Pool dealers keep asking us for a small cordless robot that cleans the floor of a pool by itself. The buyers have flat-bottomed pools of up to 85 m² and 2.5 m deep, and no wish to push a vacuum pole. They want to drop it in, leave it, lift it out and empty it without tools. Floor only, it needn't climb walls. Plan on 30,000 a year.

It should run 1.5 hours on a charge. The rating plate will say 11.1 V, 36 W, IP68, and it has to work with our existing 12.6 V, 1.8 A charger, which has a keyed two-pin plug. Keep it under 3.5 kg dry and inside 420 x 370 x 220 mm, running or not. It has to sink on its own and land right way up, and it mustn't go back and forth on the same line all afternoon. It should hold at least 1.5 litres of wet leaves and sand and keep back grit of 0.25 mm. People will haul it out by hand while it's still full of water, so count on 120 N wherever it's meant to be lifted. It lives in chlorinated water and lies in the sun between runs. There will be children about: with the machine shut, no finger may reach anything that spins under power (ISO 13857).

We're an injection moulder with steel tools and hand assembly benches. We don't machine parts in production, so don't design anything that needs it from us.

The designer's answer:

## What 36 W under water has to do

The brief sets three jobs: move the robot, lift dirt, and keep electronics dry at 2.5 m, where the water presses with 24.5 kPa. The worst handling load is 120 N at the grip, with the robot full of water.

The energy is fixed early. 36 W for 1.5 h is 54 Wh. The 12.6 V charger means three lithium cells in series. One string of 3 Ah cells gives 11.1 x 3 = 33 Wh, or 0.93 h, so there are two strings: six 18650 cells, 66.6 Wh, 1.85 h when new. Cells of 2.5 Ah would give 1.54 h, only 3 % in hand, which ageing would use up.

## Moving without a gearbox

| Option | Sized for this brief | Verdict |
|---|---|---|
| One pump, driven wheels | 0.17 m/s on 48 mm wheels is 68 rpm, so about 66:1 from a 4,500 rpm motor | Gears and a wheel drive to keep free of sand |
| One pump, diverter valve | Saves a 200 g motor, but a valve for a 42 mm duct needs its own actuator and sealed shaft | No fewer sealed shafts, and a valve to drive |
| Two opposed pumps, one running at a time | Impellers directly on the motor shafts | Chosen |

Each pump sucks through the floor slots and the filter and blows out at one end of the hood. I aim for 3.5 m³/h, or 0.97 l/s. Through a 41.7 mm bore that is 0.71 m/s, so the thrust is about 0.97 x 0.71 = 0.7 N. Drag on a 0.045 m² front with a drag coefficient of 1 reaches that at about 0.17 m/s. Both ducts turn the jet upward, by 25° at the front and 15° at the rear, which also presses the robot on to the floor.

**Torque.** Allowing 0.05 bar for filter and duct, the water takes 0.97 l/s x 5 kPa = 4.9 W. At 30 % pump efficiency that is 16 W, or 0.034 N m at 4,500 rpm. The bought 545 motor is rated at 0.05 N m, which leaves 0.016 N m for the friction of its shaft seals. Its own bearings carry the 40 mm impeller, which runs with about 0.85 mm of tip clearance.

## A new line on every run

Four free wheels carry the robot, one at each side and one at each end. Each end axle turns about its tip while its head slides in a slot of the fork, 2.5° either way. Drag swings it over at each reversal. With 157 mm from the middle to each end wheel, the path curves on 157 / tan 2.5° = 3.6 m, one way going out and the other coming back. This needs no actuator.

The end forks can also be set by hand up to 20°. A wave washer presses each with 60 N/mm x 0.45 mm = 27 N, so friction holds them.

## One dry pod, everything else flooded

Sealing the whole upper half would enclose roughly 6 litres. That is about 60 N of lift against at most 34 N of weight, so the robot would float. Only battery, board and motors sit in a sealed pod. The pack, 111 mm across its six cells, sets the pod's inside width of about 117 mm. The motors lie back to back in a vault above it.

- The lid closes from below on a 3 mm silicone cord in a 2.25 mm groove, a 25 % squeeze, with 12 screws. Depth presses the lid shut.
- Each shaft has two greased lip seals.
- Foam floats lie high under the side covers. Four stainless plates of about 119 g lie low in the tray, so that it lands on its wheels.

## Dirt in, fingers out

Two 100 x 15 mm slots let water into the tray. Their flaps lift with the flow and fall shut when it stops. The water enters at 0.97 l/s / 3,000 mm² = 0.32 m/s; whether that lifts wet sand and leaves is to be tested. The well (225 x 233 x 43 mm, less corners, ballast and inlets) holds about 2 litres under a flat 0.2 mm mesh. Ten posts of the upper shell hold the filter's rim down. Laid in upside down, its 9 mm skirt meets the posts and the top won't shut.

Each outlet has a grille of 4 mm slots behind its flap. The blades are more than 4 mm behind the grille's outer face, where the standard asks for 2 mm. From below, the filter stands in the way.

## Lifting 120 N

The handle has four screws. The load acts 13.5 mm behind the middle of the feet, and the screws are 14 mm apart along each foot, which slopes by 23°. The worst screw takes 120 x cos 23°/4 + 120 x 13.5/14/2 = 86 N.

Four latches hold the tray. If two carry everything, each takes 60 N. The 24 x 1.6 mm plate lies 5.6 mm off the pivot line, so it bends at 60 x 5.6 / 10.2 = 33 MPa, about half of acetal's yield stress. It would be two thirds of PVDF's, about 50 MPa. A 1.9 mm plate would bring that down to half, but it is (1.9 / 1.6)³ = 1.7 times as stiff, and the latch has to snap.

## Materials and tools for 30,000 a year

This volume pays for steel moulds. Cored holes take thread-forming screws, so nothing needs tapping.

| Pieces | Material | Process and what it asks |
|---|---|---|
| Upper shell, hood, handle, corner caps, side covers, scoops, flaps, tray, keepers | ASA, for sun | Injection moulded, with draft; the hood needs four side pins for its hinge holes |
| Latches, forks, axles | Acetal, for snaps and sliding; the latches must change, and forks and axles too unless a soak test clears them, as the check below says | Injection moulded |
| Wheels | PP | Injection moulded |
| Filter frame | PP | Moulded over die-cut mesh |
| Pod body and lid, motor caps | PC-ABS | Injection moulded; the body has a slide at each end |
| Ducts, intake guards | ABS, shaded by the hood and shell | Injection moulded |
| Duct clamps | PC | Injection moulded |
| Impellers | PP-GF30 | Moulded over a sintered stainless bush with a flat |
| Ballast | 316 stainless | Stamped |
| Hinge pins, electrodes | 316 stainless | Cut from wire; pins knurled at one end, electrodes headed |
| Gasket, drain and weep valves, socket cap | Silicone | Pressed |
| Floor strips | TPE | Injection moulded |
| Floats | Foam | Moulded |
| Drain screens; battery pads | Fabric; foam | Die cut |
| Control board | FR4 | Etched, drilled and soldered by a board maker |

Bought: motors, lip seals, O-rings, battery, button, charging socket, glands, plugs, water probe, screws, nuts, washers and a desiccant sachet.

## Wiring

The button and the charging socket sit on a step of the rear deck. Their potted 4 mm cables enter the pod through two M12 glands. All other leads stay inside, on plugs, with slack so that the lid can come away. The motor leads are 0.75 mm² for 3.2 A. The charging pins are live only with a charger plugged in. Two electrodes in the lid stop the pumps out of water.

A two-pin water probe under the board ends 0.9 mm above the lid's inside. Water between its pins blocks pumps and charging. The lid's 5.5 mm ribs can hold a leak back from it, but they overflow before the water reaches the board, 8.4 mm up.

## Putting it together, and opening it again

1. Latches go into the upper shell under their corner caps, then floats and side covers.
2. Pumps, guards and ducts go on the pod, and the pod goes up into the shell. Its screws enter from above, where the hood later hides them.
3. Clamps, glands, button, socket and battery follow, then the lid with its board. Leak test.
4. The hood with its flaps, then the handle.
5. The tray with wheels, valves and ballast, then the filter. Shut the latches.

The owner opens four latches and lifts out the filter. A workshop reaches battery and board through the 12 lid screws.

## Check against the brief

| Target | Verdict |
|---|---|
| 420 x 370 x 220 mm | Met: 378 x 334 mm and about 173 mm high; about 194 mm with the front flap open |
| Under 3.5 kg | Not shown: about 3.0 kg is an estimate. The model's pieces must be added up, with the watertight pack |
| 1.5 h at 36 W | To be tested: 1.85 h if new cells give their full rated charge |
| 11.1 V, 36 W, existing charger | Voltages and power met: three cells in series are full at 12.6 V, and the motor's rated draw is 11.1 V x 3.2 A = 36 W; the fit of the bought keyed two-pin socket to the charger's plug is to be tested |
| IP68, 2.5 m | To be tested on every pod |
| 85 m² | Missed on one charge: with new cells, 0.17 m/s x 6,660 s x 0.1 m is 113 m² before any overlap, and a path left to chance will overlap by more than the 28 m² to spare. Strips laid at random would cover about 1 - e^(-113/85) = 74 % of the floor |
| Sinks, lands upright | To be tested; estimated 5 N net weight in water |
| No repeated line | To be tested: the 3.6 m curve changes side at each reversal |
| 1.5 litres, 0.25 mm grit | Volume met: about 2 litres. The mesh is 0.2 mm; leakage past the rim of a clogged filter is to be tested |
| Emptied without tools | Met: four hand latches |
| Lifted out by hand | Open: nothing in the model reaches the handle from the edge of a 2.5 m deep pool; a hook or a floating line must be added |
| Chlorinated water, sun | To be tested: ASA on most of the outside, 316 stainless screws; the latches are the most doubtful, as sun and chlorine both attack acetal. A broken one can drop the full tray, so they must change to a plastic that stands both, such as PVDF, with the plate's thickness and the snap worked out anew. Forks and axles are acetal too and run in the same chlorine, so they must change as well unless a soak test clears them. How hot the cells get in the sun has to be measured |
| No machining by us | Met: holes in our own parts are moulded or pierced, the board comes drilled, the stepped shaft comes with the bought motor, and hinge pins and electrodes must be ordered ready cut and formed |
| 120 N lift | The sum above holds for new acetal latches only; latches of the new plastic, handle, shell, the tray's ledges and screw pull-out to be tested |
| Fingers | Met: 4 mm slots, blades over 4 mm behind |

Weak spots, all still open:

- The run time falls below 1.5 h once the cells have aged to 54 / 66.6 = 81 % of their rated charge. The buyer must say whether aged cells have to last 1.5 h too; if so, the pack needs cells of more than 3 Ah. Charging an empty pack takes at least 6 / 1.8 = 3.3 h.
- Coverage is left to chance, so some strips will be swept twice, and in the largest pools others will stay dirty, which misses the brief. The floor slots must sweep a path wider than 100 mm; how wide has to be worked out and tried, as longer slots suck less hard and need the room of the drain valve beside each.
- The handle stands over the rear outlet, so that flap opens only 42° and still slopes down into the rising jet. Runs driven by the rear pump may be slower. If trials show it, the handle must be raised; there are 47 mm of height to spare.
- The lip seals run in gritty water and will probably set the pod's life; how many hours they last is to be tested. Water past a worn seal can short the lithium cells and start a fire. It drips on to the pack before it reaches the probe above the lid, so the pack must also be watertight by itself yet able to vent; the room for that has to be worked out. The model below still lacks the wider floor slots, the watertight pack, the hook or line and the latches of a new plastic, and mustn't be released without them.

design.py (build123d, millimetres) builds the pieces and their assembly, and ends with product, the parts list, where each made piece names the folder of its shop programs. Its other words: bodies: what moves as one, the first standing still; joins: how the copies of a body hold; joints: a tree, each at 0 in the pose drawn; after: joints that move first; holds_by: the pair that keeps a setting, or hand, or load; stops: copies that meet at the end of a range; rolls: how it runs on the floor; cables: drawn only; order: each copy with the way it comes from, and how far; show: about six seconds of the product at work; comes_out: pulls right out; along: threaded on before the wire is fixed; bends: pressed aside as the other moves; yearly: how many are made in a year; spec: the ratings, loads, sizes and flows of such a product; aside: pushed off its place meanwhile; drives: what moves each axis. Part 1 of 3:

FILE: design.py
"""Cordless twin-jet pool floor cleaner. x points to the nose, y to the left, z up from the pool floor."""
import math
from functools import cache

from build123d import *


WALL = 2.4
SEAM = 0.25
DRAFT = 1

# Body. A ring is (z, rear x, front x, half width, fullness): 2 is an ellipse, 4 nearly a rounded box.
SPLIT_Z = 59
LEDGE_Z = 80
RIM = (-189, 189, 167, 2.42)
BAND = [(SPLIT_Z, *RIM), (150, -185.8, 185.8, 163.8, 2.42)]
DOME = [(69, -193.5, 193.5, 169.5, 2.42), (77.5, -188.3, 188.3, 166.4, 2.42), (86, -181.5, 181.5, 163.8, 2.52), (94, -171.5, 171.5, 161.8, 2.85), (102, -157.5, 157.5, 160.2, 3.4),
        (110, -143.5, 142.5, 159, 3.9), (118, -131.5, 123, 158, 4.2), (126, -118.5, 100, 157, 4.3), (133, -103, 75, 156, 4.3), (139, -82, 43, 155, 4.3), (143, -59, 9, 154, 4.3), (144.5, -40, -16, 153, 4.3)]
BEVEL = [(76, -213, 213, 171, 2), (93, -202, 202, 158, 2), (110, -197, 195, 143, 2), (126, -187, 170, 127, 2), (138, -171, 133, 113, 2), (149, -149, 87, 97, 2)]
SIDE_POD = [(76, -185, 185, 164.5, 2.42), (90, -178, 178, 162.3, 2.42), (102, -168, 168, 157, 2.42), (113, -157, 152, 149.5, 2.42), (123, -142, 128, 139.5, 2.42),
            (131, -124, 97, 128, 2.42), (136, -104, 66, 117.5, 2.42), (140, -80, 30, 105, 2.42)]
FLOOR_Z = 12
BOWL = [(FLOOR_Z, -153, 153, 135.5, 2.5), (16, -162, 162, 143, 2.5), (23, -169.5, 169.5, 150, 2.49), (31, -176, 176, 155.5, 2.48), (40, -181.3, 181.3, 160, 2.46), (49, -185.5, 185.5, 163.7, 2.44), (SPLIT_Z, *RIM)]
# Deck between the arches: (x, height in the middle, fall to each side, half width).
DECK = [(-196, 60, 7, 50), (-177, 80, 7, 68), (-161, 93, 7, 80), (-145, 106, 3, 84), (-123, 119.5, -1, 85), (-100, 127, -4, 85), (-70, 135.5, -1.5, 85), (-35, 142, 4, 85), (0, 142.5, 6, 85),
        (40, 138.5, 7, 85), (75, 132, 8, 84.5), (108, 123, 8, 84), (133, 113, 8, 83.5), (148, 103.5, 8, 83), (162, 92.5, 8, 80), (177, 80, 8, 67), (196, 60, 8, 50)]
ARCH_LEAN, DECK_BLEND = 0.85, 5
BAY_Y, BAY_HALF, BAY_CORNER = 110, 150, 14
NOSE_HOLES, NOSE_HOLE_D = [(181, -20), (181.5, 0), (181, 20)], 4
# Two steps sunk into the rear deck, each (x, z) at its front edge: the rear outlet stands on the upper one, button and charging socket on the lower.
OUTLET_STEP, PANEL_STEP, STEP_HALF = (-86, 114.3), (-127, 102), 41.25
PANEL_Z, PANEL_HOLE = PANEL_STEP[1], 12.2
BUTTON_AT, SOCKET_AT, TETHER = (-138, 26), (-138, -26), 20

# Hood
HOOD = [(104, -113, 144, 92, 4.4), (117, -108, 134, 90, 4.4), (131, -99, 120.5, 86, 4.4), (146, -86, 104, 79.5, 4.4), (159, -73, 83, 72.5, 4.7), (170, -59, 58, 64.5, 5), (177, -47, 38, 58, 5)]
SKIRT = [(95, -97, 134, 81, 4.5), (180, -94, 131, 78, 4.5)]
ROOF_Z, ROOF_R, SKIRT_BLEND, HOOD_GAP = 173, 1000, 4, 0.1
HINGE_X, HINGE_Z, HINGE_D = 72.3, 167.2, 2.5
OUTLET_HALF = 39
LIP_X = 69
# By end (1 front, -1 rear): lean of the flap from upright, its length, the half pitch of its tabs, height and reach of the sill.
LEAN, FLAP_LENGTH, TAB_Y = {1: 45, -1: 33}, {1: 57, -1: 58}, {1: 22.5, -1: 18.5}
SILL_Z, SILL_X = {1: 123.5, -1: 116.5}, {1: 126, -1: 108}

FLAP_HALF, FLAP_UNDER, FLAP_RIM, KNUCKLE_R = 38.3, -1.5, 2.8, 2.9
FLAP_BORE = HINGE_D + 0.4  # loose enough for the flap to lie flat on its seat
FLAP_OPEN = {1: 70, -1: 42}  # the rear flap stops just under the handle
SEAT = FLAP_UNDER - 0.05
# A grille in each seat keeps fingers from the impeller: ISO 13857 asks 2 mm behind a slot of 4.
SLOTS, SLOT, BAR, LOUVRE_Z = 8, 4, 1.3, 141
TAB = {1: [(-2.8, 0), (-3.5, 5.6), (-0.7, 6.5), (0.8, 0)], -1: [(-2.8, 0), (-5.6, 2.2), (-3.3, 4.6), (0.8, 0.5), (0.8, 0)]}
LIP_Z = 171.9
WINDOW_X = {1: 115, -1: 102}
HOOD_SCREWS = [(x, side * y, z) for x, y, z in ((95, 54, 120), (-73, 57.5, 128.5)) for side in (1, -1)]

# Side pods. A scoop's outline lies on its cover; its mouth and end are drawn as seen from SCOOP_WAY, about SCOOP_AT.
SCOOP_AT, SCOOP_WAY = (105, 132, 102), (0.86, 0.44, 0.26)
SCOOP_OUTLINE = {1: [(73.5, 117, 124.5), (83, 113.5, 123.5), (105, 113.5, 116.5), (125.5, 113.5, 105.5), (138, 114.5, 94.5), (138, 119, 87.5), (127, 129.5, 85.5),
                     (104, 144, 85.5), (80.5, 153.5, 86), (69.5, 155.5, 89), (65.5, 153.5, 96.5), (66.5, 143, 110), (68, 127, 121.5)],
                 -1: [(-78, 114, 130), (-96.5, 112.5, 124.5), (-116.5, 112.5, 114), (-132.5, 113, 101), (-139, 114.5, 92.5), (-138.5, 119.5, 87.5), (-129.5, 128, 86.5),
                      (-108.5, 141.5, 87), (-91, 149.5, 87), (-83, 151.5, 89), (-79.5, 149.5, 96), (-79, 141.5, 108.5), (-76.5, 130, 121), (-74.5, 119.5, 128.5)]}
SEAT_APEX, SEAT_WAY = (88, 118, 80), (0.5, 0.55, 0.67)  # a scoop's seat narrows toward this point
SCOOP_MOUTH = {1: [(2, 18), (11, 14.5), (19, 3.5), (24, -8), (21, -14.5), (3, -13.5), (-13, -10), (-17.5, -2), (-14.5, 8), (-7, 15.5)],
               -1: [(9, 10), (17, 8), (22, -1), (24.5, -10), (21, -15), (9, -13.5), (-3, -10.5), (-9, -4), (-5.5, 3), (1, 7.5)]}
SCOOP_END = {1: (-8, 3, -30), -1: (1, -2, -24.5)}
SCOOP_SLANT = (0.5, -0.56)
COVER_SCREWS, COVER_SCREW_Z = [(-45, 131), (45, 131)], 112
FLOAT_HALF = 38

# Handle: the outer line of one leg (y, z) from below its foot up to the grip; it leans back, square to the arches.
HANDLE_LINE = [(102, 116), (97.5, 138), (91.5, 149), (82, 159), (70, 166), (55, 170.4), (34, 172)]
HANDLE_AT, HANDLE_LEAN, HANDLE_SLOPE, HANDLE_WIDTH, HANDLE_DEPTH = (-101.5, 0, 133.4), 23, 6, 31, 10
HANDLE_WALL, HANDLE_RIBS, HANDLE_BEVEL = 3, (-5, 3), 2.5
HANDLE_SCREWS = [(u, side * 92) for u in (-7, 7) for side in (1, -1)]

# Latches and the corner caps that hold them
LATCH_R, LATCH_OFFSET, LATCH_Z, LATCH_WIDTH, LATCH_BARREL, LATCH_DROP, LATCH_OPEN = 185, 18.7, 70, 24, 6.4, 26, 100
LATCH_WALL, LATCH_BEND, LATCH_TUCK = 1.6, 17.5, 2.4  # below the bend the plate tucks in toward the tray
TRUNNION_D, TRUNNION_PLAY, TRUNNION_END = 3, 0.3, 16
CATCH_Z, RECESS_LEAN = 55.6, 9
LATCH_RIB_Y = 7  # ribs on the hook take up the trunnions' play
DETENT_AT, DETENT_R, DETENT_PROUD = (-4.2, 4.3), 1.7, 0.7  # pips that snap under the shell's shelf and hold the latch open
CAP_OUTLINE = [(135, 138), (164, 108.5), (150.5, 95), (147, 94), (143.5, 96), (139, 101.5), (139, 114), (111, 114)]
CAP_SCREWS = [(-8, 16.5), (-8, -16)]

# Wheels
SIDE_WHEEL_D, SIDE_WHEEL_WIDTH, TRACK = 48, 13, 292
SIDE_POCKET, SIDE_POCKET_Y, SIDE_POCKET_Z = 35, 129, 49
END_WHEEL_D, END_WHEEL_X, END_DISC, END_HUB = 50, 157, -9, 24  # the disc runs beside one cheek
END_POCKET, END_POCKET_X, END_POCKET_Z, POCKET_BLEND = 25.5, 125, 42, 2
AXLE_D, AXLE_TIP_D, AXLE_PLAY, CHEEK, SIDE_GAP, END_GAP, FORK_HALF = 6, 5, 0.2, 3, 8, 13, 18  # a gap is half the room between a fork's cheeks
SIDE_FLOAT, END_FLOAT = 0.25, 0.45  # room under an axle's head and behind its barb
# An end axle turns about its tip, and its head trails in a slot: each reversal swings it over, so that the next run leaves on a new line.
SWING, SWING_Y, SWING_HOLE = 2.5, END_GAP + CHEEK / 2, AXLE_TIP_D + 0.3
FORK_SCREWS = [(-13, TRACK / 2), (13, TRACK / 2)]
SWIVEL_Z, SWIVEL_TOP, SWIVEL_D, STEER = 53.5, 60.5, 44, 20
STEER_PIN_R, STEER_PIN_D, STEER_PIN_PLAY = 15, 4, 0.3

# Debris tray, inside
WELL_X, WELL_Y, WELL_CORNER, WELL_Z = 114, 118, 45, 57.5
FILTER_RIM, FILTER_SKIRT = 2.2, 9
# Posts of the upper shell hold the filter's rim down all round; they meet the skirt of a filter that lies upside down.
FILTER_POSTS = [(x, side * (WELL_Y - 1.5)) for x in (-70, 0, 70) for side in (1, -1)] + [(end * (WELL_X - 1.5), y) for end in (1, -1) for y in (-52, 52)]
INLET_X, INLET_WIDTH, INLET_LENGTH, INLET_Z = 45, 15, 100, 24
INLET_HINGE_X, INLET_HINGE_Z, INLET_HALF, INLET_OPEN, KEEPER_Y = 31, 26, 54, 60, 64
BALLAST_X, BALLAST_SIZE, BALLAST_Z, BALLAST_PEG, BALLAST_HOLE, BALLAST_CORNER = 86, (42, 120, 3), 21.5, 45, 4, 5
BALLAST_TOP = BALLAST_Z + 2 * BALLAST_SIZE[2]  # two plates at each end bring the centre of mass below that of buoyancy, so it lands on its wheels
BALLAST_PILOT_Z = FLOOR_Z + 1.7  # the screw's hole is cored on into the floor, clear of its tip
DRAINS, DRAIN_D, DRAIN_HUB = [(36, 91), (-36, -91)], 46, 12
WEEPS, WEEP_D, WEEP_HUB = [(131, 46), (-131, -46)], 20, 8  # valves that empty the room round the well, and are sucked shut at work
STRIP_Y, STRIP_LENGTH, STRIP_TABS = 56, 108, (-40, 0, 40)

# Sealed pod and pumps; lengths along a pump are measured from the middle of the pod. The pod's own x points to the tail, where its plugs and glands lie.
PUMP_Z = 135
POD_X, POD_Y, POD_CORNER, POD_TOP, POD_DRAFT, VAULT_X, VAULT_R = 48, 58, 6, 108.5, 0.6, 37, 21.5
LID_Z, LID_WALL, LID_RIB = 62.8, 3.2, 5.5
POD_Z = LID_Z + LID_WALL
GASKET_D, GASKET_OUT, GROOVE_DEPTH, GROOVE_WIDTH = 3, 3.6, 2.25, 3.9  # squeezed by a quarter
FLANGE_OUT, LID_BOSS = 12.6, 11.5
LID_SCREWS = [(s * (POD_X + 9), y) for s in (1, -1) for y in (-42, 0, 42)] + [(x, s * (POD_Y + 9)) for s in (1, -1) for x in (-36, 0, 36)]
POD_POSTS, POD_POST_Z = [(x, y) for x in (-30, 30) for y in (-50, 50)], 124
MOTOR_D, MOTOR_LENGTH, MOTOR_X, MOTOR_PITCH, SHAFT_D = 35.8, 50, 55, 25, 3.17  # 545 motor: two M3 holes 25 apart, pilot 13
STUB_D, STUB_FLAT = 2.5, 1  # the shaft's end, behind its shoulder
CAP_X, CAP_SCREW_R, SEAL_X = 46, 29, 60.2
SEAL_D, SEAL_OVERSIZE = 10, 0.2  # DIN 3760: a bore of 10, here with 0.05 of draft at each end, and a seal that is made oversize
IMPELLER_X, IMPELLER_D, HUB_D, BLADES, BLADE_TURN, BLADE_RISE, BLADE_RAKE = 69, 40, 14, 6, 45, 3.6, 2
BUSH_D, BUSH_LENGTH, BUSH_FLATS, BUSH_FLANGE, BUSH_PROUD = 6, 6, 9, 2, 0.3
DUCT_X, DUCT_D, DUCT_WALL, ELBOW_X, JET_RISE = 69, 41.5, 2.2, 78, {1: 25, -1: 15}
DUCT_SCREW_Y, GUARD_BARS = 29, 24
CLAMP_X, CLAMP_Y, CLAMP_Z = 76, 48, 122
PACK_X, PACK_Z, CELL_D, CELL_LENGTH = -12, 94.8, 18.5, 68
BOARD_X, BOARD_Z, BOARD_SIZE, BOARD_HOLES = 3, 74.4, (84, 52, 1.6), [(x, y) for x in (-37, 22) for y in (-21.5, 21.5)]
POWER_PLUGS, SIGNAL_PLUGS, BUTTON_PLUG = [(29.5, y) for y in (-12, 0, 12)], [(38, y) for y in (-6.5, 6.5, 19.5)], (38, -18)  # on the board
GLAND_Y, GLAND_Z, ELECTRODES, DESICCANT_AT = 42, 88, [(38, -32), (38, -50)], (36.2, 39.5)
PROBE_AT, PROBE_LENGTH = (-20, 10.75), 7.5  # under the board, between the lid's ribs
PAD_SIZE, PAD_CORNER, PAD_Y, PAD_SQUEEZE = (56, 16, 3), 2, 2.5 * CELL_D, 1  # foam over and under the outer cells

# Bosses for the 2.9 mm thread-forming screws
PILOT_D, CLEAR_D, BOSS_D = 2.3, 3.3, 6.2


def ring(z, rear, front, half, full):
    """A closed, smooth oval at height z."""
    points = []
    for k in range(32):
        c, s = -math.cos(k * math.pi / 16), -math.sin(k * math.pi / 16)
        r = (abs(c) ** full + abs(s) ** full) ** (-1 / full)
        points.append(((front + rear) / 2 + (front - rear) / 2 * r * c, half * r * s, z))
    return Wire([Edge.make_spline(points, periodic=True, parameters=list(range(33)))])


def rate(rows, k, column):
    """How fast a column changes with the first one, at row k."""
    a, b = rows[max(k - 1, 0)], rows[min(k + 1, len(rows) - 1)]
    return (b[column] - a[column]) / (b[0] - a[0])


def lofted(rows, wall=0.0, lead=2, below=0.0, above=0.0):
    """The solid through these rings, or the room that a wall leaves in it. lead: the column whose slope moves the rings up or down; below, above: how far an open end runs on."""
    rings = []
    for k, row in enumerate(rows):
        lean = rate(rows, k, lead)
        dz = wall * lean / math.hypot(1, lean)
        if k in (0, len(rows) - 1):
            on = above if k else -below
            dz = on if on else dz if abs(lean) < 1 else math.copysign(1, lean) * wall
        sizes = [row[i] + rate(rows, k, i) * dz + way * wall * math.hypot(1, rate(rows, k, i)) for i, way in ((1, 1), (2, -1), (3, -1))]
        rings.append(ring(row[0] + dz, *sizes, row[4]))
    return Solid.make_loft(rings)


def box(x0, x1, y0, y1, z0, z1):
    return Solid.make_box(abs(x1 - x0), abs(y1 - y0), abs(z1 - z0), Plane((min(x0, x1), min(y0, y1), min(z0, z1))))


def tapered(x0, x1, y0, y1, z0, z1, corner=0.0, draft=DRAFT):
    """A block of these sizes at z0 that narrows toward z1 by its draft (a negative draft widens it)."""
    with BuildSketch(Plane.XY.offset(z0)) as outline:
        with Locations(((x0 + x1) / 2, (y0 + y1) / 2)):
            RectangleRounded(abs(x1 - x0), abs(y1 - y0), corner) if corner else Rectangle(abs(x1 - x0), abs(y1 - y0))
    return drafted(outline.sketch.face(), (0, 0, z1 - z0), draft)


def drafted(face, along, draft=DRAFT):
    """A face drawn out into a solid whose sides lean in by the draft."""
    block = Solid.extrude(face, along)
    return block.draft([f for f in block.faces() if abs(f.normal_at().dot(Vector(along).normalized())) < 0.5], Plane(face.center(), z_dir=along), draft)


def post(x, y, z0, z1, d, draft=0.6):
    """A round boss or core pin, d across at z0, that narrows toward z1 by its draft."""
    place = Plane((x, y, z0), x_dir=(1, 0, 0), z_dir=(0, 0, z1 - z0))
    less = abs(z1 - z0) * math.tan(math.radians(draft))
    return Solid.make_cone(d / 2, d / 2 - less, abs(z1 - z0), place) if draft else Solid.make_cylinder(d / 2, abs(z1 - z0), place)


def turned(points):
    """A solid of revolution about z from its half section (r, z)."""
    return Solid.revolve(Face(Wire.make_polygon([(r, 0, z) for r, z in points])), 360, Axis.Z)


def pilot(x, y, z0, z1):
    """The cored hole for a thread-forming screw, with a lead-in at z0."""
    way, r = math.copysign(1, z1 - z0), PILOT_D / 2 + 0.05
    return Pos(x, y, z0) * turned([(0, -way * 0.2), (r + 0.5, -way * 0.2), (r, way * 0.4), (r - abs(z1 - z0) / 100, z1 - z0), (0, z1 - z0)])


def rod(y0, y1, d, x=0.0, z=0.0):
    """A round bar along y."""
    return Solid.make_cylinder(d / 2, abs(y1 - y0), Plane((x, min(y0, y1), z), z_dir=(0, 1, 0)))


def both(shape, plane=Plane.XZ):
    return [shape, shape.mirror(plane)]


@cache
def deck(drop=0.0):
    """All that lies under the deck, or under a face so much lower."""
    sections = []
    for k, (x, z, fall, _) in enumerate(DECK):
        slope = rate(DECK, k, 1)
        x, z = x + drop * slope / math.hypot(1, slope), z - drop / math.hypot(1, slope)
        a, b = Vector(x, -125, z - 2.25 * fall), Vector(x, 125, z - 2.25 * fall)
        feet = [b, Vector(x, 125, 20), Vector(x, -125, 20), a]
        sections.append(Wire([Edge.make_bezier(a, (x, 0, z + 2.25 * fall), b), *(Edge.make_line(p, q) for p, q in zip(feet, feet[1:]))]))
    return Solid.make_loft(sections)


@cache
def valley(grow=0.0):
    """The hollow between the two arches: the deck, its sloping sides and a level ledge at each end, blended into each other."""
    sections = []
    for k, (x, z, fall, half) in enumerate(DECK):
        half += grow * math.hypot(1, ARCH_LEAN, rate(DECK, k, 3) - ARCH_LEAN * rate(DECK, k, 1))
        sections.append(Wire.make_polygon([(x * 0.99, side * (half + ARCH_LEAN * rise), z - fall + rise) for side, rise in ((1, -14), (1, 32), (-1, 32), (-1, -14))]))
    hollow = Solid.make_loft(sections).cut(deck(grow)).cut(box(-200, 200, -150, 150, 0, LEDGE_Z - grow)).solid()
    return hollow.fillet(DECK_BLEND + grow, [e for e in hollow.edges() if abs((e @ 0.5).X) < 190 and (e @ 0.5).Z < 150])


@cache
def bay(grow=0.0):
    """The room for the left side pod."""
    block = tapered(-BAY_HALF - grow, BAY_HALF + grow, BAY_Y + 0.5 - grow, 220, LEDGE_Z - grow, 170, draft=-1)
    return block.fillet(BAY_CORNER + grow, [e for e in block.edges() if e.center().Y < 200 and e.center().Z < 160])


@cache
def body(wall=0.0):
    """The upper body's skin, or the room that a wall leaves in it."""
    with BuildPart() as part:
        add(lofted(BAND, wall, below=3 * bool(wall)))
        add(box(-220, 220, -200, 200, 72, 160).cut(lofted(DOME, wall)), mode=Mode.SUBTRACT)
        add(box(-220, 220, -200, 200, LEDGE_Z - wall, 147).cut(lofted(BEVEL, wall, lead=3, below=4, above=1)), mode=Mode.SUBTRACT)
        add(valley(wall), mode=Mode.SUBTRACT)
        add(at_ends(bay(wall)), mode=Mode.SUBTRACT)
    return part.part


@cache
def pod_dome(wall=0.0):
    return lofted(SIDE_POD, wall, lead=3)


def roof(drop=0.0):
    return Solid.make_sphere(ROOF_R - drop, Plane((0, 0, ROOF_Z - ROOF_R), x_dir=(0, 0, -1), z_dir=(0, 1, 0)))


def prism(points, along):
    return Solid.extrude(Face(Wire.make_polygon(points)), Vector(along))


def across(end, outline):
    """A side view (x, z) at the front, or the same at the rear, drawn out across the outlet."""
    return prism([(end * x, -50, z) for x, z in outline], (0, 100, 0))


def on_flap(end, s, n, y=0.0):
    """The place s down an outlet flap from its hinge and n out of its plane."""
    a = math.radians(LEAN[end])
    return Vector(end * (HINGE_X + s * math.sin(a) + n * math.cos(a)), y, HINGE_Z - s * math.cos(a) + n * math.sin(a))


def flap_plane(end, n):
    """x runs down an outlet flap, z out of it."""
    return Plane(on_flap(end, 0, n), x_dir=on_flap(end, 1, n) - on_flap(end, 0, n), z_dir=on_flap(end, 0, n + 1) - on_flap(end, 0, n))


def latch_place(end, side):
    """The pivot of a latch: x points out of the body, y along the rim."""
    return Rot(0, 0, 90 * side - 45 * end * side) * Pos(LATCH_R, -end * side * LATCH_OFFSET, LATCH_Z)


CORNERS = [(1, 1), (-1, -1), (1, -1), (-1, 1)]
HANDLE_PLACE = Pos(HANDLE_AT) * Rot(0, -HANDLE_LEAN, 0)
HALF_TURN = Rot(0, 0, 180)


def at_corners(shape):
    """A feature of the left front corner at all four corners."""
    return [turn * s for s in both(shape) for turn in (Location(), HALF_TURN)]


def at_ends(*shapes):
    return [turn * s for s in shapes for turn in (Location(), HALF_TURN)]


# ---------------------------------------------------------------- upper shell and what it carries
def cap_plan(less, z0, z1, draft):
    """The plan of the left front corner cap, drawn out from z0 to z1."""
    outline = Wire.make_polygon([(x, y, z0) for x, y in CAP_OUTLINE])
    return drafted(Face(outline.offset_2d(-less, kind=Kind.INTERSECTION) if less else outline), (0, 0, z1 - z0), draft)


def plinth(less):
    """The seat of the handle's left foot on the arch, or the recess under it."""
    x = HANDLE_AT[0]
    return tapered(x - 16 + less, x + 19 - less, 84 + less, 102.5 - less, 112 - less, 150, corner=4.5 - less).cut(HANDLE_PLACE * box(-50, 50, 50, 150, -less, 50))


def deck_steps(grow=0.0):
    """The hollow in the rear deck, or its back."""
    (x0, z0), (x1, z1) = OUTLET_STEP, PANEL_STEP
    outline = [(x0 + grow + 0.6, 150), (x0 + grow, z0 - grow), (x1 + grow + 0.3, z0 - grow), (x1 + grow, z1 - grow), (-170, z1 - grow), (-170, 150)]
    return across(1, outline) & tapered(-180, -70, -STEP_HALF - grow, STEP_HALF + grow, z1 - grow - 1, 151, draft=-0.6)


def filter_post(x, y):
    """Two crossed ribs."""
    foot, top = WELL_Z + FILTER_RIM + 0.05, 95 if abs(y) > BAY_Y else 128
    first, second = (tapered(x - long, x + long, y - wide, y + wide, foot, top, draft=-0.55) for long, wide in ((3, 0.5), (0.5, 3)))
    return first.fuse(second)


@cache
def shell_skin():
    with BuildPart() as skin:
        add(body())
        add(both(plinth(0)))
        add(deck_steps(), mode=Mode.SUBTRACT)
        add(post(SOCKET_AT[0], SOCKET_AT[1] + TETHER, PANEL_Z - 0.5, PANEL_Z + 4.5, 3.1))  # peg for the cap's tether
        add([post(x, y, z, 150, BOSS_D + 0.5, -1) for x, y, z in HOOD_SCREWS], mode=Mode.SUBTRACT)
        add([post(x, y, POD_POST_Z + WALL, 150, 7, -1) for x, y in POD_POSTS], mode=Mode.SUBTRACT)
        add([post(x, side * y, COVER_SCREW_Z, 76, 11, -1) for x, y in COVER_SCREWS for side in (1, -1)])
    return skin.part


@cache
def shell_room():
    with BuildPart() as room:
        add(body(WALL))
        add(lofted([(SPLIT_Z - 2, -188.05, 188.05, 166.05, RIM[3]), (SPLIT_Z + 3.2, -187.85, 187.85, 165.85, RIM[3])]))  # rebate for the tray's tongue
        add([p.cut(box(-200, 0, -BAY_Y, BAY_Y, 100, 118)) for p in both(plinth(WALL))])
        add([post(x, y, z - WALL, z + 14, 10.5, -1) for x, y, z in HOOD_SCREWS], mode=Mode.SUBTRACT)
        add([post(x, y, POD_POST_Z - 1.2, 146, 10.8, -1).cut(post(x, y, POD_POST_Z, POD_POST_Z - 2, BOSS_D + 0.3, -5)) for x, y in POD_POSTS], mode=Mode.SUBTRACT)
        add([post(end * CLAMP_X, side * CLAMP_Y, CLAMP_Z, 140, BOSS_D, -0.6) for end, side in CORNERS], mode=Mode.SUBTRACT)
        add([post(x, side * y, COVER_SCREW_Z - WALL, 70, 7, -1) for x, y in COVER_SCREWS for side in (1, -1)])
        add(at_corners(cap_plan(0.5, LATCH_Z + 0.5, LATCH_Z - 3, DRAFT)), mode=Mode.SUBTRACT)  # shelves under the corner caps
        add(deck_steps(WALL), mode=Mode.SUBTRACT)
        add([filter_post(x, y) for x, y in FILTER_POSTS], mode=Mode.SUBTRACT)
    return room.part


def latch_notch():
    """Room for a latch and its trunnions, about its pivot."""
    with BuildPart() as notch:
        add(tapered(-8.1, 12, -12.4, 12.4, -4, 1, draft=-1))
        add(tapered(-9, -4.3, -10.2, 10.2, -4.5, 1.5), mode=Mode.SUBTRACT)  # the open latch stops on this tongue
        add(rod(-TRUNNION_END - 0.4, TRUNNION_END + 0.4, TRUNNION_D + TRUNNION_PLAY))
    return notch.part


def shell_openings():
    """What the cavity's steel forms right through the wall."""
    corner = cap_plan(0, LATCH_Z, 125, -0.6).fuse(latch_place(1, 1) * latch_notch(), *(latch_place(1, 1) * post(x, y, 1, -3.5, CLEAR_D, 0) for x, y in CAP_SCREWS))
    seats = [(HANDLE_PLACE * Pos(u, y, -WALL / 2)).position for u, y in HANDLE_SCREWS]
    return [*at_corners(corner),
            tapered(-WINDOW_X[-1], WINDOW_X[1], -39.5, 39.5, 108, 150, corner=0.8, draft=-0.6),
            *(post(x, y, PANEL_Z + 1, PANEL_Z - WALL - 0.5, PANEL_HOLE, 0) for x, y in (BUTTON_AT, SOCKET_AT)),
            *(post(x, y, LEDGE_Z + 1, LEDGE_Z - WALL - 0.5, NOSE_HOLE_D, 0) for x, y in NOSE_HOLES),
            *(post(x, y, z + 1, z - WALL - 0.5, CLEAR_D, 0) for x, y, z in HOOD_SCREWS),
            *(post(x, y, POD_POST_Z + 3, POD_POST_Z - 0.5, CLEAR_D, 0) for x, y in POD_POSTS),
            *(post(end * CLAMP_X, side * CLAMP_Y, 140, CLAMP_Z - 0.5, PILOT_D + 0.15, 0.3) for end, side in CORNERS),
            *(post(x, side * y, COVER_SCREW_Z + 1, COVER_SCREW_Z - WALL - 0.5, CLEAR_D, 0) for x, y in COVER_SCREWS for side in (1, -1)),
            *(tapered(p.X - 2.2, p.X + 2.2, p.Y - 1.65, p.Y + 1.65, p.Z - 3, p.Z + 3, corner=1.5, draft=-0.6) for p in seats)]


def make_upper_shell():
    with BuildPart() as part:
        add(shell_skin())
        add(shell_room(), mode=Mode.SUBTRACT)
        add(shell_openings(), mode=Mode.SUBTRACT)
    return part.part


@cache
def cap_skin():
    return body() & cap_plan(0.2, LATCH_Z, 125, 0.6)


@cache
def cap_room():
    place = latch_place(1, 1)
    with BuildPart() as room:
        add(body(WALL) & box(100, 175, 85, 145, 64, 125))
        add([place * post(x, y, 0, 32, BOSS_D - 0.4, -0.6) for x, y in CAP_SCREWS], mode=Mode.SUBTRACT)
        add([place * tapered(-5.6, 1.5, side * 12.9, side * 15.3, 0, 26, draft=-0.6) for side in (1, -1)], mode=Mode.SUBTRACT)  # ribs over the trunnions
    return room.part


def cap_cuts():
    place = latch_place(1, 1)
    return [place * tapered(-4.5, 12, -12.5, 12.5, -1, 7), place * rod(-TRUNNION_END - 0.4, TRUNNION_END + 0.4, TRUNNION_D + TRUNNION_PLAY), *(place * pilot(x, y, 0, 7.5 if y > 0 else 21) for x, y in CAP_SCREWS)]


@cache
def make_corner_cap_a():
    with BuildPart() as part:
        add(cap_skin())
        add(cap_room(), mode=Mode.SUBTRACT)
        add(cap_cuts(), mode=Mode.SUBTRACT)
    return part.part


def make_corner_cap_b():
    return mirror(make_corner_cap_a(), Plane.XZ)


def make_latch():
    """A ramp springs the hook 1 down, under the tray's edge; behind it, two ribs keep it sprung by 0.2, and the tray's weight draws it shut."""
    hook, inner = CATCH_Z - LATCH_Z, LATCH_BARREL - LATCH_WALL
    with BuildPart() as part:
        with BuildSketch(Plane.XZ):
            with BuildLine():
                back = CenterArc((0, 0), LATCH_BARREL, 0, 80)
                front = CenterArc((0, 0), inner, 0, 80)
                Line(back @ 1, front @ 1)
                Polyline(front @ 0, (inner, hook - 0.6), (0.4, hook + 0.25), (-1.9, hook - 1), (-1.9, hook - 1.55), (inner, -LATCH_BEND))
                Line(back @ 0, (LATCH_BARREL, -LATCH_BEND))
                outside = TangentArc((LATCH_BARREL, -LATCH_BEND), (LATCH_BARREL - LATCH_TUCK, -LATCH_DROP), tangent=(0, -1))
                inside = TangentArc((inner, -LATCH_BEND), outside @ 1 + LATCH_WALL * (outside % 1).rotate(Axis.Z, -90), tangent=(0, -1))
                TangentArc(outside @ 1, inside @ 1, tangent=outside % 1)
            make_face()
        extrude(amount=LATCH_WIDTH / 2, both=True)
        fillet(part.edges().filter_by(lambda e: abs(e.center().X - LATCH_BARREL) < 0.01 and abs(e.center().Y) > 1), 0.6)
        with BuildSketch([Plane.XZ.offset(side * (LATCH_WIDTH / 2 - 0.8) - 0.8) for side in (1, -1)]):
            Circle(2.8)
            Polygon((-0.7, -2.7), (inner + 0.5, -4.2), (inner + 0.5, 1.5), (4, 4), (1.2, inner + 0.5), (-0.8, 2.6), align=None)
        extrude(amount=1.6)
        with BuildSketch([Plane.XZ.offset(side * (LATCH_WIDTH / 2 - 0.5) - 0.5) for side in (1, -1)]):  # tails that carry the pips
            with Locations(DETENT_AT):
                Circle(DETENT_R)
            Polygon((-2, -1.9), (1.4, 0), (1.4, 5.3), (DETENT_AT[0] + 0.1, DETENT_AT[1] + DETENT_R - 0.1), (DETENT_AT[0] - 1.35, DETENT_AT[1] - 0.9), align=None)
        extrude(amount=1)
        rib = [(0.4, 0), (0.4, 0.24), (1.2, 0.32), (inner + 0.1, -0.35), (inner + 0.1, -1)]
        add([prism([(x, y - 0.5, hook + z) for x, z in rib], (0, 1, 0)) for y in (-LATCH_RIB_Y, LATCH_RIB_Y)])
        pip = turned([(0, -0.2), (1.4, -0.2), (1.4, 0), (0.4, DETENT_PROUD), (0, DETENT_PROUD)])
        add([Pos(DETENT_AT[0], side * LATCH_WIDTH / 2, DETENT_AT[1]) * Rot(-90 * side, 0, 0) * pip for side in (1, -1)])
        add([rod(side * (LATCH_WIDTH / 2 - 1), side * TRUNNION_END, TRUNNION_D) for side in (1, -1)])
    return part.part


# ---------------------------------------------------------------- side pods
def scoop_plane(end):
    way = Vector(end * SCOOP_WAY[0], *SCOOP_WAY[1:])
    return Plane((end * SCOOP_AT[0], *SCOOP_AT[1:]), x_dir=Vector(0, 0, 1).cross(way), z_dir=way)


def widened(points, by):
    """A clockwise outline, moved out by so much."""
    normals = [Vector(a[1] - b[1], b[0] - a[0]).normalized() for a, b in zip(points[-1:] + points, points[1:] + points[:1])]
    return [(u + by * n.X, v + by * n.Y) for (u, v), n in zip(points, normals)]


def scoop_loop(end, points, steps=None):
    return Wire([Edge.make_spline([scoop_plane(end).from_local_coords((-end * u, v, w)) for u, v, w in points], periodic=True, parameters=steps)])


@cache
def scoop_seat(end):
    """The countersunk window in which a scoop lies."""
    apex, way = Vector(end * SEAT_APEX[0], *SEAT_APEX[1:]), Vector(end * SEAT_WAY[0], *SEAT_WAY[1:])
    outline = Edge.make_spline(SCOOP_OUTLINE[end], periodic=True)
    rays = [outline @ (k / 48) - apex for k in range(48)]
    return Solid.make_loft([Wire([Edge.make_spline([apex + ray * (far / ray.dot(way)) for ray in rays], periodic=True, parameters=list(range(49)))]) for far in (12, 48)], ruled=True)


def funnel(end, wall=0.0):
    """The hollow of a scoop, or its back."""
    u0, v0, w0 = SCOOP_END[end]
    mouth = widened(SCOOP_MOUTH[end], wall)
    wide = [(u0 + (u - u0) * 1.2, v0 + (v - v0) * 1.2) for u, v in mouth]
    small = [(u, v, w0 - wall) for u, v in widened([(u0 + (u - u0) * k, v0 + (v - v0) * k) for u, v in SCOOP_MOUTH[end] for k in [0.15 + 3 / math.hypot(u - u0, v - v0)]], wall * 0.8)]
    wide = [(u, v, 3.5 - 0.4 * wall + (SCOOP_SLANT[0] * u + SCOOP_SLANT[1] * v) * (1 - 0.05 * wall)) for u, v in wide]
    loops = [scoop_loop(end, points, list(range(len(mouth) + 1))) for points in (small, wide)]
    return Solid(Shell([Face.make_surface_from_curves(*(loop.edge() for loop in loops)), *map(Face, loops)])).fix()


SCOOP_PROUD, SCOOP_WALL = 0.4, 1.7


@cache
def scoop(end):
    with BuildPart() as part:
        add(pod_dome(-SCOOP_PROUD) & scoop_seat(end))
        add(pod_dome(SCOOP_WALL - SCOOP_PROUD), mode=Mode.SUBTRACT)
        add(funnel(end, SCOOP_WALL) & pod_dome(0.8))
        add(funnel(end), mode=Mode.SUBTRACT)
    return part.part


def make_left_front_scoop():
    return scoop(1)


def make_left_rear_scoop():
    return scoop(-1)


def make_right_front_scoop():
    return mirror(scoop(1), Plane.XZ)


def make_right_rear_scoop():
    return mirror(scoop(-1), Plane.XZ)


@cache
def cover_skin():
    return pod_dome() & bay(-SEAM)


@cache
def cover_room():
    with BuildPart() as room:
        add(pod_dome(WALL) & box(-170, 170, 100, 180, 70, 150))
        add([post(x, y, COVER_SCREW_Z, 135, BOSS_D, -0.6).cut(pilot(x, y, COVER_SCREW_Z, COVER_SCREW_Z + 9)) for x, y in COVER_SCREWS], mode=Mode.SUBTRACT)
    return room.part


@cache
def make_left_pod_cover():
    with BuildPart() as part:
        add(cover_skin())
        add(cover_room(), mode=Mode.SUBTRACT)
        add([scoop_seat(end) for end in (1, -1)], mode=Mode.SUBTRACT)
    return part.part


def make_right_pod_cover():
    return mirror(make_left_pod_cover(), Plane.XZ)


def make_float():
    low, back = LEDGE_Z + 0.1, BAY_Y + 0.9
    with BuildPart() as part:
        add(prism([(0, back + 10, low), (0, 170, low), (0, 170, 145), (0, back + 1.5, 145), (0, back, low + 10)], (60, 0, 0)))
        add(tapered(-FLOAT_HALF - 1, FLOAT_HALF + 1, 90, 180, 79, 146, draft=1.5), mode=Mode.INTERSECT)
        add(pod_dome(WALL + 0.3), mode=Mode.INTERSECT)
        mirror(about=Plane.YZ)
    return part.part


# ---------------------------------------------------------------- hood, flaps and handle
def dormer(end):
    """The frame round an outlet, with the ears for the hinge pin and the lip behind the flap."""
    foot, half = (end * SILL_X[end], 0, SILL_Z[end]), OUTLET_HALF + 2.9
    side = [(end * 45, 0, 178), (end * 70, 0, 178), on_flap(end, 0, 5), on_flap(end, 16, 7.2 if end > 0 else 5), foot, (end * (SILL_X[end] + 0.4), 0, 108), (end * 45, 0, 108)]
    return prism([Vector(p) - Vector(0, 50) for p in side], (0, 100, 0)) & tapered(-140, 140, -half, half, 107, 179, draft=0.6)


def lip(end):
    with BuildPart() as part:
        with BuildSketch(Plane.XZ):
            Polygon((end * (LIP_X - 3.2), 168), *((p.X, p.Z) for p in (on_flap(end, 3, 4.4), on_flap(end, -1.2, 4.4))), (end * (LIP_X + 3), LIP_Z), (end * (LIP_X - 2.2), LIP_Z), align=None)
        extrude(amount=OUTLET_HALF + 2.1, both=True)
    return part.part


def tab_notch(end, y):
    """The notch in the lip whose back stops the open flap's tab."""
    a = math.radians(LEAN[end] + FLAP_OPEN[end])
    (x0, z0), (x1, z1) = [(HINGE_X + s * math.sin(a) + n * math.cos(a), HINGE_Z - s * math.cos(a) + n * math.sin(a)) for s, n in TAB[end][:2]]
    corners = [(x0 - 0.03, z0), (x1 - 0.03, z1), (x1 - 0.3, 176), (LIP_X + 3, 176), (LIP_X + 3, z0)]
    return prism([(end * x, y - 3, z) for x, z in corners], (0, 6, 0))


def on_seat(end, z, n):
    """How far out a plane that lies n above an outlet flap's is at height z."""
    a = math.radians(LEAN[end])
    return HINGE_X + (HINGE_Z - z) * math.tan(a) + n / math.cos(a)


def recess(end, wall=0.0):
    """The recess in which a flap lies, from behind its knuckle down its seat to the sill; or the back of it."""
    shelf, sill, half = HINGE_Z - KNUCKLE_R - 0.4 - wall, SILL_Z[end] - wall, FLAP_HALF + 0.4 + wall
    outline = [(LIP_X - wall - 0.2, 180), (LIP_X - wall, shelf), *((on_seat(end, z, SEAT - wall), z) for z in (shelf, sill)), (150, sill), (150, 180)]
    return across(end, outline) & tapered(-160, 160, -half, half, sill - 1, 181, draft=-0.55)


def grille_slots(end):
    """Between the bars of a seat, over and under its louvre; the floor of the lower slots follows the duct's ramp."""
    top, place = on_seat(end, PUMP_Z + DUCT_D / 2, SEAT - WALL), flap_plane(end, SEAT).location
    ramp = [(x, PUMP_Z - DUCT_D / 2 + (x - ELBOW_X) * math.tan(math.radians(JET_RISE[end]))) for x in (ELBOW_X, 120)]
    over = across(end, [(top - 0.3, 170), (top + 0.3, LOUVRE_Z + BAR / 2), (120, LOUVRE_Z + BAR / 2), (120, 170)])
    under = across(end, [(ELBOW_X, LOUVRE_Z - BAR / 2), *ramp, (120, LOUVRE_Z - BAR / 2)])
    middles = [(k - (SLOTS - 1) / 2) * (SLOT + BAR) for k in range(SLOTS)]
    return [zone & (place * tapered(0, 70, y - SLOT / 2, y + SLOT / 2, 0.2, -WALL - 0.2, draft=2)) for zone in (over, under) for y in middles]


@cache
def hood_seat():
    """All that lies under the hood's foot."""
    return deck(-HOOD_GAP).cut(deck_steps(-HOOD_GAP))


@cache
def hood_skin():
    """The hood's outside, running on below the deck."""
    with BuildPart() as skin:
        add(lofted(HOOD))
        add(lofted(SKIRT), mode=Mode.INTERSECT)
        fillet([e for e in skin.edges() if e.bounding_box().min.Z > HOOD[0][0] + 1 and e.bounding_box().max.Z < ROOF_Z], SKIRT_BLEND)
        add(roof(), mode=Mode.INTERSECT)
        fillet(skin.faces().filter_by(GeomType.SPHERE)[0].edges(), 3)
        add([dormer(end) & roof() for end in (1, -1)])
        add([lip(end) for end in (1, -1)])
        add([recess(end) for end in (1, -1)], mode=Mode.SUBTRACT)
        add([tab_notch(end, side * TAB_Y[end]) for end, side in CORNERS], mode=Mode.SUBTRACT)
    return skin.part


@cache
def hood_room():
    with BuildPart() as room:
        add(lofted(HOOD, WALL, below=2, above=1))
        add(lofted(SKIRT, WALL, below=2), mode=Mode.INTERSECT)
        add(tapered(-SILL_X[-1], WINDOW_X[1], -OUTLET_HALF - 0.4, OUTLET_HALF + 0.4, 106, 178, draft=0.6))
        add(roof(WALL), mode=Mode.INTERSECT)
        add([recess(end, WALL) for end in (1, -1)], mode=Mode.SUBTRACT)
        add(at_ends(tapered(LIP_X - 4, LIP_X + 0.2, -0.8, 0.8, HINGE_Z - 7, HINGE_Z + 0.8)))  # slits behind the knuckles let the air out as it sinks
    return room.part


def hood_bosses():
    return [post(x, y, z, z + 32, BOSS_D - 0.2, -0.6) & lofted(HOOD, WALL / 2) for x, y, z in HOOD_SCREWS]


def hood_pilots():
    return [pilot(x, y, z, z + 16) for x, y, z in HOOD_SCREWS]


def hinge_holes():
    return [rod(side * 37, side * 44, EAR_HOLE, end * HINGE_X, HINGE_Z) for end, side in CORNERS]


def make_hood():
    with BuildPart() as part:
        add(hood_skin())
        add(hood_room(), mode=Mode.SUBTRACT)
        add(hood_seat(), mode=Mode.SUBTRACT)
        add(hood_bosses())
        add(hood_pilots() + hinge_holes(), mode=Mode.SUBTRACT)
        add(grille_slots(1) + grille_slots(-1), mode=Mode.SUBTRACT)
    return part.part


def outlet_flap(end):
    """x runs down the flap from its hinge, z out of its face."""
    with BuildPart() as part:
        add(tapered(0, FLAP_LENGTH[end], -FLAP_HALF, FLAP_HALF, FLAP_UNDER, FLAP_RIM, corner=3, draft=2))
        add(tapered(4, FLAP_LENGTH[end] - 1.7, -FLAP_HALF + 1.7, FLAP_HALF - 1.7, FLAP_RIM + 0.1, FLAP_UNDER + 1.8, corner=2, draft=8), mode=Mode.SUBTRACT)
        add(rod(-FLAP_HALF - 0.6, FLAP_HALF + 0.6, 2 * KNUCKLE_R))
        add([prism([(s, side * TAB_Y[end] - 2.2, n) for s, n in TAB[end]], (0, 4.4, 0)) for side in (1, -1)])
        add(rod(-40, 40, FLAP_BORE), mode=Mode.SUBTRACT)
        add(tapered(-FLAP_BORE / 2 - 0.15, FLAP_BORE / 2 + 0.15, -29, 29, -4, 0.2), mode=Mode.SUBTRACT)  # open underneath between the two knuckles
    return part.part


def make_front_flap():
    return outlet_flap(1)


def make_rear_flap():
    return outlet_flap(-1)


HINGE_LENGTH, PIN_CHAMFER, EAR_HOLE = 2 * OUTLET_HALF + 4, 0.3, HINGE_D - 0.03  # one end of the pin is knurled


def make_hinge_pin():
    with BuildPart() as part:
        Cylinder(HINGE_D / 2, HINGE_LENGTH)
        chamfer(part.edges().filter_by(GeomType.CIRCLE), PIN_CHAMFER)
    return part.part


def handle_arch(less=0.0):
    """The handle's outline seen from the front, or one so much further in, drawn out along x."""
    line = widened(HANDLE_LINE[::-1], -less)[::-1]
    line[0], line[-1] = (HANDLE_LINE[0][0] - less, HANDLE_LINE[0][1] - less / 10), (HANDLE_LINE[-1][0], HANDLE_LINE[-1][1] - less)
    along = Vector(70, 0, 70 * math.tan(math.radians(HANDLE_SLOPE)))
    points = [Vector(HANDLE_AT[0] - 16, y, z) - along for y, z in line]
    leg = Edge.make_spline(points, [(0, -0.15, 1), (0, -1, 0)])
    across = [Edge.make_line(p, (p.X, -p.Y, p.Z)) for p in (points[0], points[-1])]
    return Solid.extrude(Face(Wire([*both(leg), *across])), 2 * along)


@cache
def handle_skin():
    with BuildPart() as skin:
        add(handle_arch())
        add(HANDLE_PLACE * tapered(-HANDLE_WIDTH / 2, HANDLE_WIDTH / 2, -120, 120, 0, 60), mode=Mode.INTERSECT)
        sides = skin.faces().filter_by(GeomType.PLANE).filter_by(lambda f: abs(f.normal_at().X) > 0.8)
        fillet([e for f in sides for e in f.edges() if e.center().Z > 141], 4)
    return skin.part


@cache
def handle_room():
    half = HANDLE_WIDTH / 2 - HANDLE_WALL
    with BuildPart() as room:
        add(handle_arch(HANDLE_WALL) & HANDLE_PLACE * tapered(-half, half, -120, 120, -2, 60))
        add([HANDLE_PLACE * tapered(-20, 20, y - 0.7, y + 0.7, 15, 50, draft=-0.5) for y in (-50, -25, 0, 25, 50)], mode=Mode.SUBTRACT)
        add([HANDLE_PLACE * tapered(u - 0.75, u + 0.75, -78, 78, 12, 50, draft=-0.55) for u in HANDLE_RIBS], mode=Mode.SUBTRACT)
        add(handle_arch(HANDLE_DEPTH))
        add(Pos(0, 0, HANDLE_BEVEL) * handle_arch(HANDLE_DEPTH) & HANDLE_PLACE * tapered(6, 70, -120, 120, -3, 60))  # the front wall is the shallower
        add([HANDLE_PLACE * post(u, y, 0, 25, BOSS_D, -0.6).cut(pilot(u, y, 0, 8)) for u, y in HANDLE_SCREWS], mode=Mode.SUBTRACT)
    return room.part


def make_handle():
    with BuildPart() as part:
        add(handle_skin())
        add(handle_room(), mode=Mode.SUBTRACT)
    return part.part


# ---------------------------------------------------------------- debris tray and running gear
FLOOR_TOP = FLOOR_Z + WALL
FORK_TOP = SIDE_POCKET_Z + WALL
KEEPER_Z = INLET_HINGE_Z + 2.3
TAIL, TAIL_UNDER = 10, 2

def pockets(grow=0.0):
    """Room for the left and the front wheel."""
    low = FLOOR_Z - 3
    side = tapered(-SIDE_POCKET - grow, SIDE_POCKET + grow, SIDE_POCKET_Y - grow, 200, SIDE_POCKET_Z + grow, low, corner=4 + grow, draft=-1)
    seat = tapered(-FORK_HALF - 0.6 - grow, FORK_HALF + 0.6 + grow, TRACK / 2 - 11.6 - grow, TRACK / 2 + 11.6 + grow, FORK_TOP + grow, SIDE_POCKET_Z - 2, corner=0.5 + grow, draft=-3)
    end = tapered(END_POCKET_X - grow, 220, -END_POCKET - grow, END_POCKET + grow, END_POCKET_Z + grow, low, corner=4 + grow, draft=-1)
    side, end = (block.fillet(POCKET_BLEND + grow, block.edges().group_by(Axis.Z)[-1]) for block in (side, end))
    return [side, seat, end, post(END_WHEEL_X, 0, SWIVEL_Z + grow, END_POCKET_Z - 2, SWIVEL_D + 2 + 2 * grow, -2)]


def finger_recess(grow=0.0):
    """The hollow under the left front latch; its roof, the catch, dips toward the edge."""
    top = CATCH_Z - LATCH_Z + grow
    hollow = Pos(0, 0, CATCH_Z - LATCH_Z) * Rot(0, RECESS_LEAN, 0) * tapered(-5 - grow, 30, -17.5 - grow, 17.5 + grow, grow + 6, -40, corner=9 + grow, draft=-3)
    return latch_place(1, 1) * (hollow & prism([(-25, -30, top + 0.3), (0, -30, top + 0.3), (10, -30, top - 1.4), (10, -30, -53), (-25, -30, -53)], (0, 60, 0)))


def well(less, z0, z1, draft):
    return tapered(-WELL_X + less, WELL_X - less, -WELL_Y + less, WELL_Y - less, z0, z1, corner=WELL_CORNER - less, draft=draft)


def inlet(grow, z0, z1, draft):
    return tapered(INLET_X - INLET_WIDTH / 2 - grow, INLET_X + INLET_WIDTH / 2 + grow, -INLET_LENGTH / 2 - grow, INLET_LENGTH / 2 + grow, z0, z1, corner=3 + grow, draft=draft)


def tray_fittings():
    """What stands on the front half of the floor."""
    low = FLOOR_TOP - 1
    long, wide = BALLAST_SIZE[0] / 2 - 2, BALLAST_SIZE[1] / 2 - 2
    open_flap = Pos(INLET_HINGE_X, 0, INLET_HINGE_Z) * Rot(0, -INLET_OPEN, 0) * box(-30, 30, -5, 5, -TAIL_UNDER - 0.02, 20)
    shapes = [inlet(1.9, INLET_Z, low, -1),
              tapered(INLET_HINGE_X - 7, INLET_X - INLET_WIDTH / 2 - 1, -0.8, 0.8, INLET_HINGE_Z - 3.2, low, draft=-1).cut(open_flap),  # the open flap's tail lies flat on this rib
              tapered(BALLAST_X - long, BALLAST_X + long, -wide, wide, BALLAST_Z, low, corner=4, draft=-1).cut(tapered(BALLAST_X - long + 1.4, BALLAST_X + long - 1.4, -wide + 1.4, wide - 1.4, BALLAST_Z + 1, low - 1, corner=2.6)),
              post(BALLAST_X, 0, BALLAST_Z, low, BOSS_D, -1),
              post(END_WHEEL_X, 0, SWIVEL_TOP, SWIVEL_Z + 1, 13, -1),
              *(post(x, y, FORK_TOP + 10, FORK_TOP + 1, BOSS_D, -1) for x, y in FORK_SCREWS)]
    for side in (1, -1):
        cradle = tapered(INLET_HINGE_X - 4, INLET_HINGE_X + 4, side * (INLET_HALF + 0.7), side * (INLET_HALF + 3.2), KEEPER_Z, low, draft=-0.6)
        shapes += [cradle.cut(rod(-70, 70, 4.4, INLET_HINGE_X, INLET_HINGE_Z + 0.1), tapered(INLET_HINGE_X - 2.25, INLET_HINGE_X + 2.25, -70, 70, INLET_HINGE_Z, 31, draft=-2)),
                   post(INLET_HINGE_X, side * KEEPER_Y, KEEPER_Z, low, BOSS_D - 0.2, -0.6).cut(pilot(INLET_HINGE_X, side * KEEPER_Y, KEEPER_Z, FLOOR_TOP + 0.5)),
                   post(BALLAST_X, side * BALLAST_PEG, BALLAST_TOP + 0.5, low, 3.4, -0.6)]
    return shapes


@cache
def tray_skin():
    with BuildPart() as skin:
        add(lofted(BOWL))
        add(lofted([(SPLIT_Z - 0.5, -187.5, 187.5, 165.5, RIM[3]), (SPLIT_Z + 2.8, -187.35, 187.35, 165.35, RIM[3])]))  # tongue
        for pocket in pockets():
            add(at_ends(pocket), mode=Mode.SUBTRACT)
        add(at_corners(finger_recess()), mode=Mode.SUBTRACT)
    return skin.part


@cache
def tray_room():
    with BuildPart() as room:
        add(lofted(BOWL, WALL, above=1) & lofted([(FLOOR_Z, -185.5, 185.5, 163.5, RIM[3]), (SPLIT_Z + 5, -186.1, 186.1, 164.1, RIM[3])]))
        for pocket in pockets(WALL):
            add(at_ends(pocket), mode=Mode.SUBTRACT)
        add(at_corners(finger_recess(WALL)), mode=Mode.SUBTRACT)
        add(lofted([(SPLIT_Z - 0.1, -186.1, 186.1, 164.1, RIM[3]), (SPLIT_Z + 6, -186.3, 186.3, 164.3, RIM[3])]))
        add(well(0, WELL_Z, FLOOR_Z, -0.55).cut(well(1.4, WELL_Z + 1, FLOOR_Z - 1, 0.55)), mode=Mode.SUBTRACT)
        add(at_ends(*tray_fittings()), mode=Mode.SUBTRACT)
        add(at_ends(pilot(BALLAST_X, 0, BALLAST_Z, BALLAST_PILOT_Z)))
    return room.part


def steering_slot():
    """The arc in which the front fork's pin runs."""
    half = STEER - math.degrees(STEER_PIN_PLAY / STEER_PIN_R)
    with BuildSketch(Plane((END_WHEEL_X, 0, SWIVEL_Z - 1))) as slot:
        SlotArc(Edge.make_circle(STEER_PIN_R, start_angle=180 - half, end_angle=180 + half), STEER_PIN_D + 2 * STEER_PIN_PLAY)
    return Solid.extrude(slot.sketch.face(), (0, 0, WALL + 1.5))


def drain(x, y, d, hub):
    """The hole for a valve's stem, and six windows round it."""
    low, high = FLOOR_Z - 1, FLOOR_TOP
    spokes = [Pos(x, y) * Rot(0, 0, 60 * k) * box(-d, d, -hub / 10, hub / 10, low, high) for k in range(3)]
    return [post(x, y, low, high, 4, 0), *post(x, y, low, high, d, 1).cut(post(x, y, high, low, hub, 1), *spokes).solids()]


def tray_openings():
    low, high = FLOOR_Z - 1, FLOOR_TOP + 0.5
    return at_ends(inlet(0, INLET_Z + 0.5, low, -1), steering_slot(),
                   post(END_WHEEL_X, 0, SWIVEL_TOP + 0.5, SWIVEL_Z - 1, 8.1, -0.5),
                   *(pilot(u, v, FORK_TOP, FORK_TOP + 8.2) for u, v in FORK_SCREWS),
                   *drain(*DRAINS[0], DRAIN_D - 6, DRAIN_HUB), *drain(*WEEPS[0], WEEP_D - 4, WEEP_HUB),
                   *(tapered(-1.2, 1.2, STRIP_Y + t - 5.2, STRIP_Y + t + 5.2, low, high) for t in STRIP_TABS))


def make_tray():
    with BuildPart() as part:
        add(tray_skin())
        add(tray_room(), mode=Mode.SUBTRACT)
        add(tray_openings(), mode=Mode.SUBTRACT)
    return part.part


def cheeks(outline, top, gap):
    """The two legs of a fork, thinner toward their tips."""
    bottom = min(z for _, z in outline)
    lean = (top - bottom) * math.tan(math.radians(0.6))
    leg = prism([(-30, gap - lean, top), (-30, gap + CHEEK + lean, top), (-30, gap + CHEEK, bottom), (-30, gap, bottom)], (60, 0, 0))
    face = Face(Wire.make_polygon([(x, 0, z) for x, z in outline]))
    return both(leg & Solid.extrude(face.fillet_2d(6, [v for v in face.vertices() if v.Z < top - 5]), (0, 20, 0)))


def roots(part, z, gap):
    """The inside corners between a fork's legs and its plate."""
    return [e for e in part.edges().filter_by(Axis.X) if abs(e.center().Z - z) < 0.01 and abs(abs(e.center().Y) - gap) < 0.5]


def swing_slot(y0, y1):
    """The slot in which an end axle's neck runs, from -y0 out to -y1."""
    travel = (SWING_Y + END_GAP + CHEEK) * math.tan(math.radians(SWING)) - AXLE_PLAY / 2
    with BuildPart() as slot:
        with BuildSketch(Plane.XZ.offset(y0)):
            SlotCenterToCenter(2 * travel, AXLE_D + AXLE_PLAY)
        extrude(amount=y1 - y0)
    return slot.part


def make_side_fork():
    """About its axle."""
    base, top = SIDE_POCKET_Z - SIDE_WHEEL_D / 2, FORK_TOP - SIDE_WHEEL_D / 2
    with BuildPart() as part:
        add(tapered(-FORK_HALF - 0.3, FORK_HALF + 0.3, -11.4, 11.4, top, base))
        add(cheeks([(-FORK_HALF - 0.1, base + 1), (-FORK_HALF + 0.3, -4), (-10, -12), (10, -12), (FORK_HALF - 0.3, -4), (FORK_HALF + 0.1, base + 1)], base + 1, SIDE_GAP))
        fillet(roots(part, base, SIDE_GAP), 1)
        add([rod(2, 20, AXLE_D + AXLE_PLAY), rod(-20, -2, AXLE_TIP_D + AXLE_PLAY), *(post(x, 0, base - 1, top + 1, CLEAR_D, 0) for x, _ in FORK_SCREWS)], mode=Mode.SUBTRACT)
    return part.part


def make_end_fork():
    """About its axle."""
    top = SWIVEL_Z - END_WHEEL_D / 2
    base, tip = top - WALL, SWIVEL_TOP + 0.7 - END_WHEEL_D / 2
    with BuildPart() as part:
        add(post(0, 0, top, base, SWIVEL_D, 1))
        add(cheeks([(-14, base + 1), (-13.3, -4), (-7, -11), (7, -11), (13.3, -4), (14, base + 1)], base + 1, END_GAP))
        fillet(roots(part, base, END_GAP), 1)
        add([post(0, 0, top - 0.5, tip, 7.9, 0.5), post(-STEER_PIN_R, 0, top - 0.5, top + 3, STEER_PIN_D, 0)])
        add([swing_slot(2, 20), rod(2, 20, SWING_HOLE), pilot(0, 0, tip, base + 1)], mode=Mode.SUBTRACT)
    return part.part
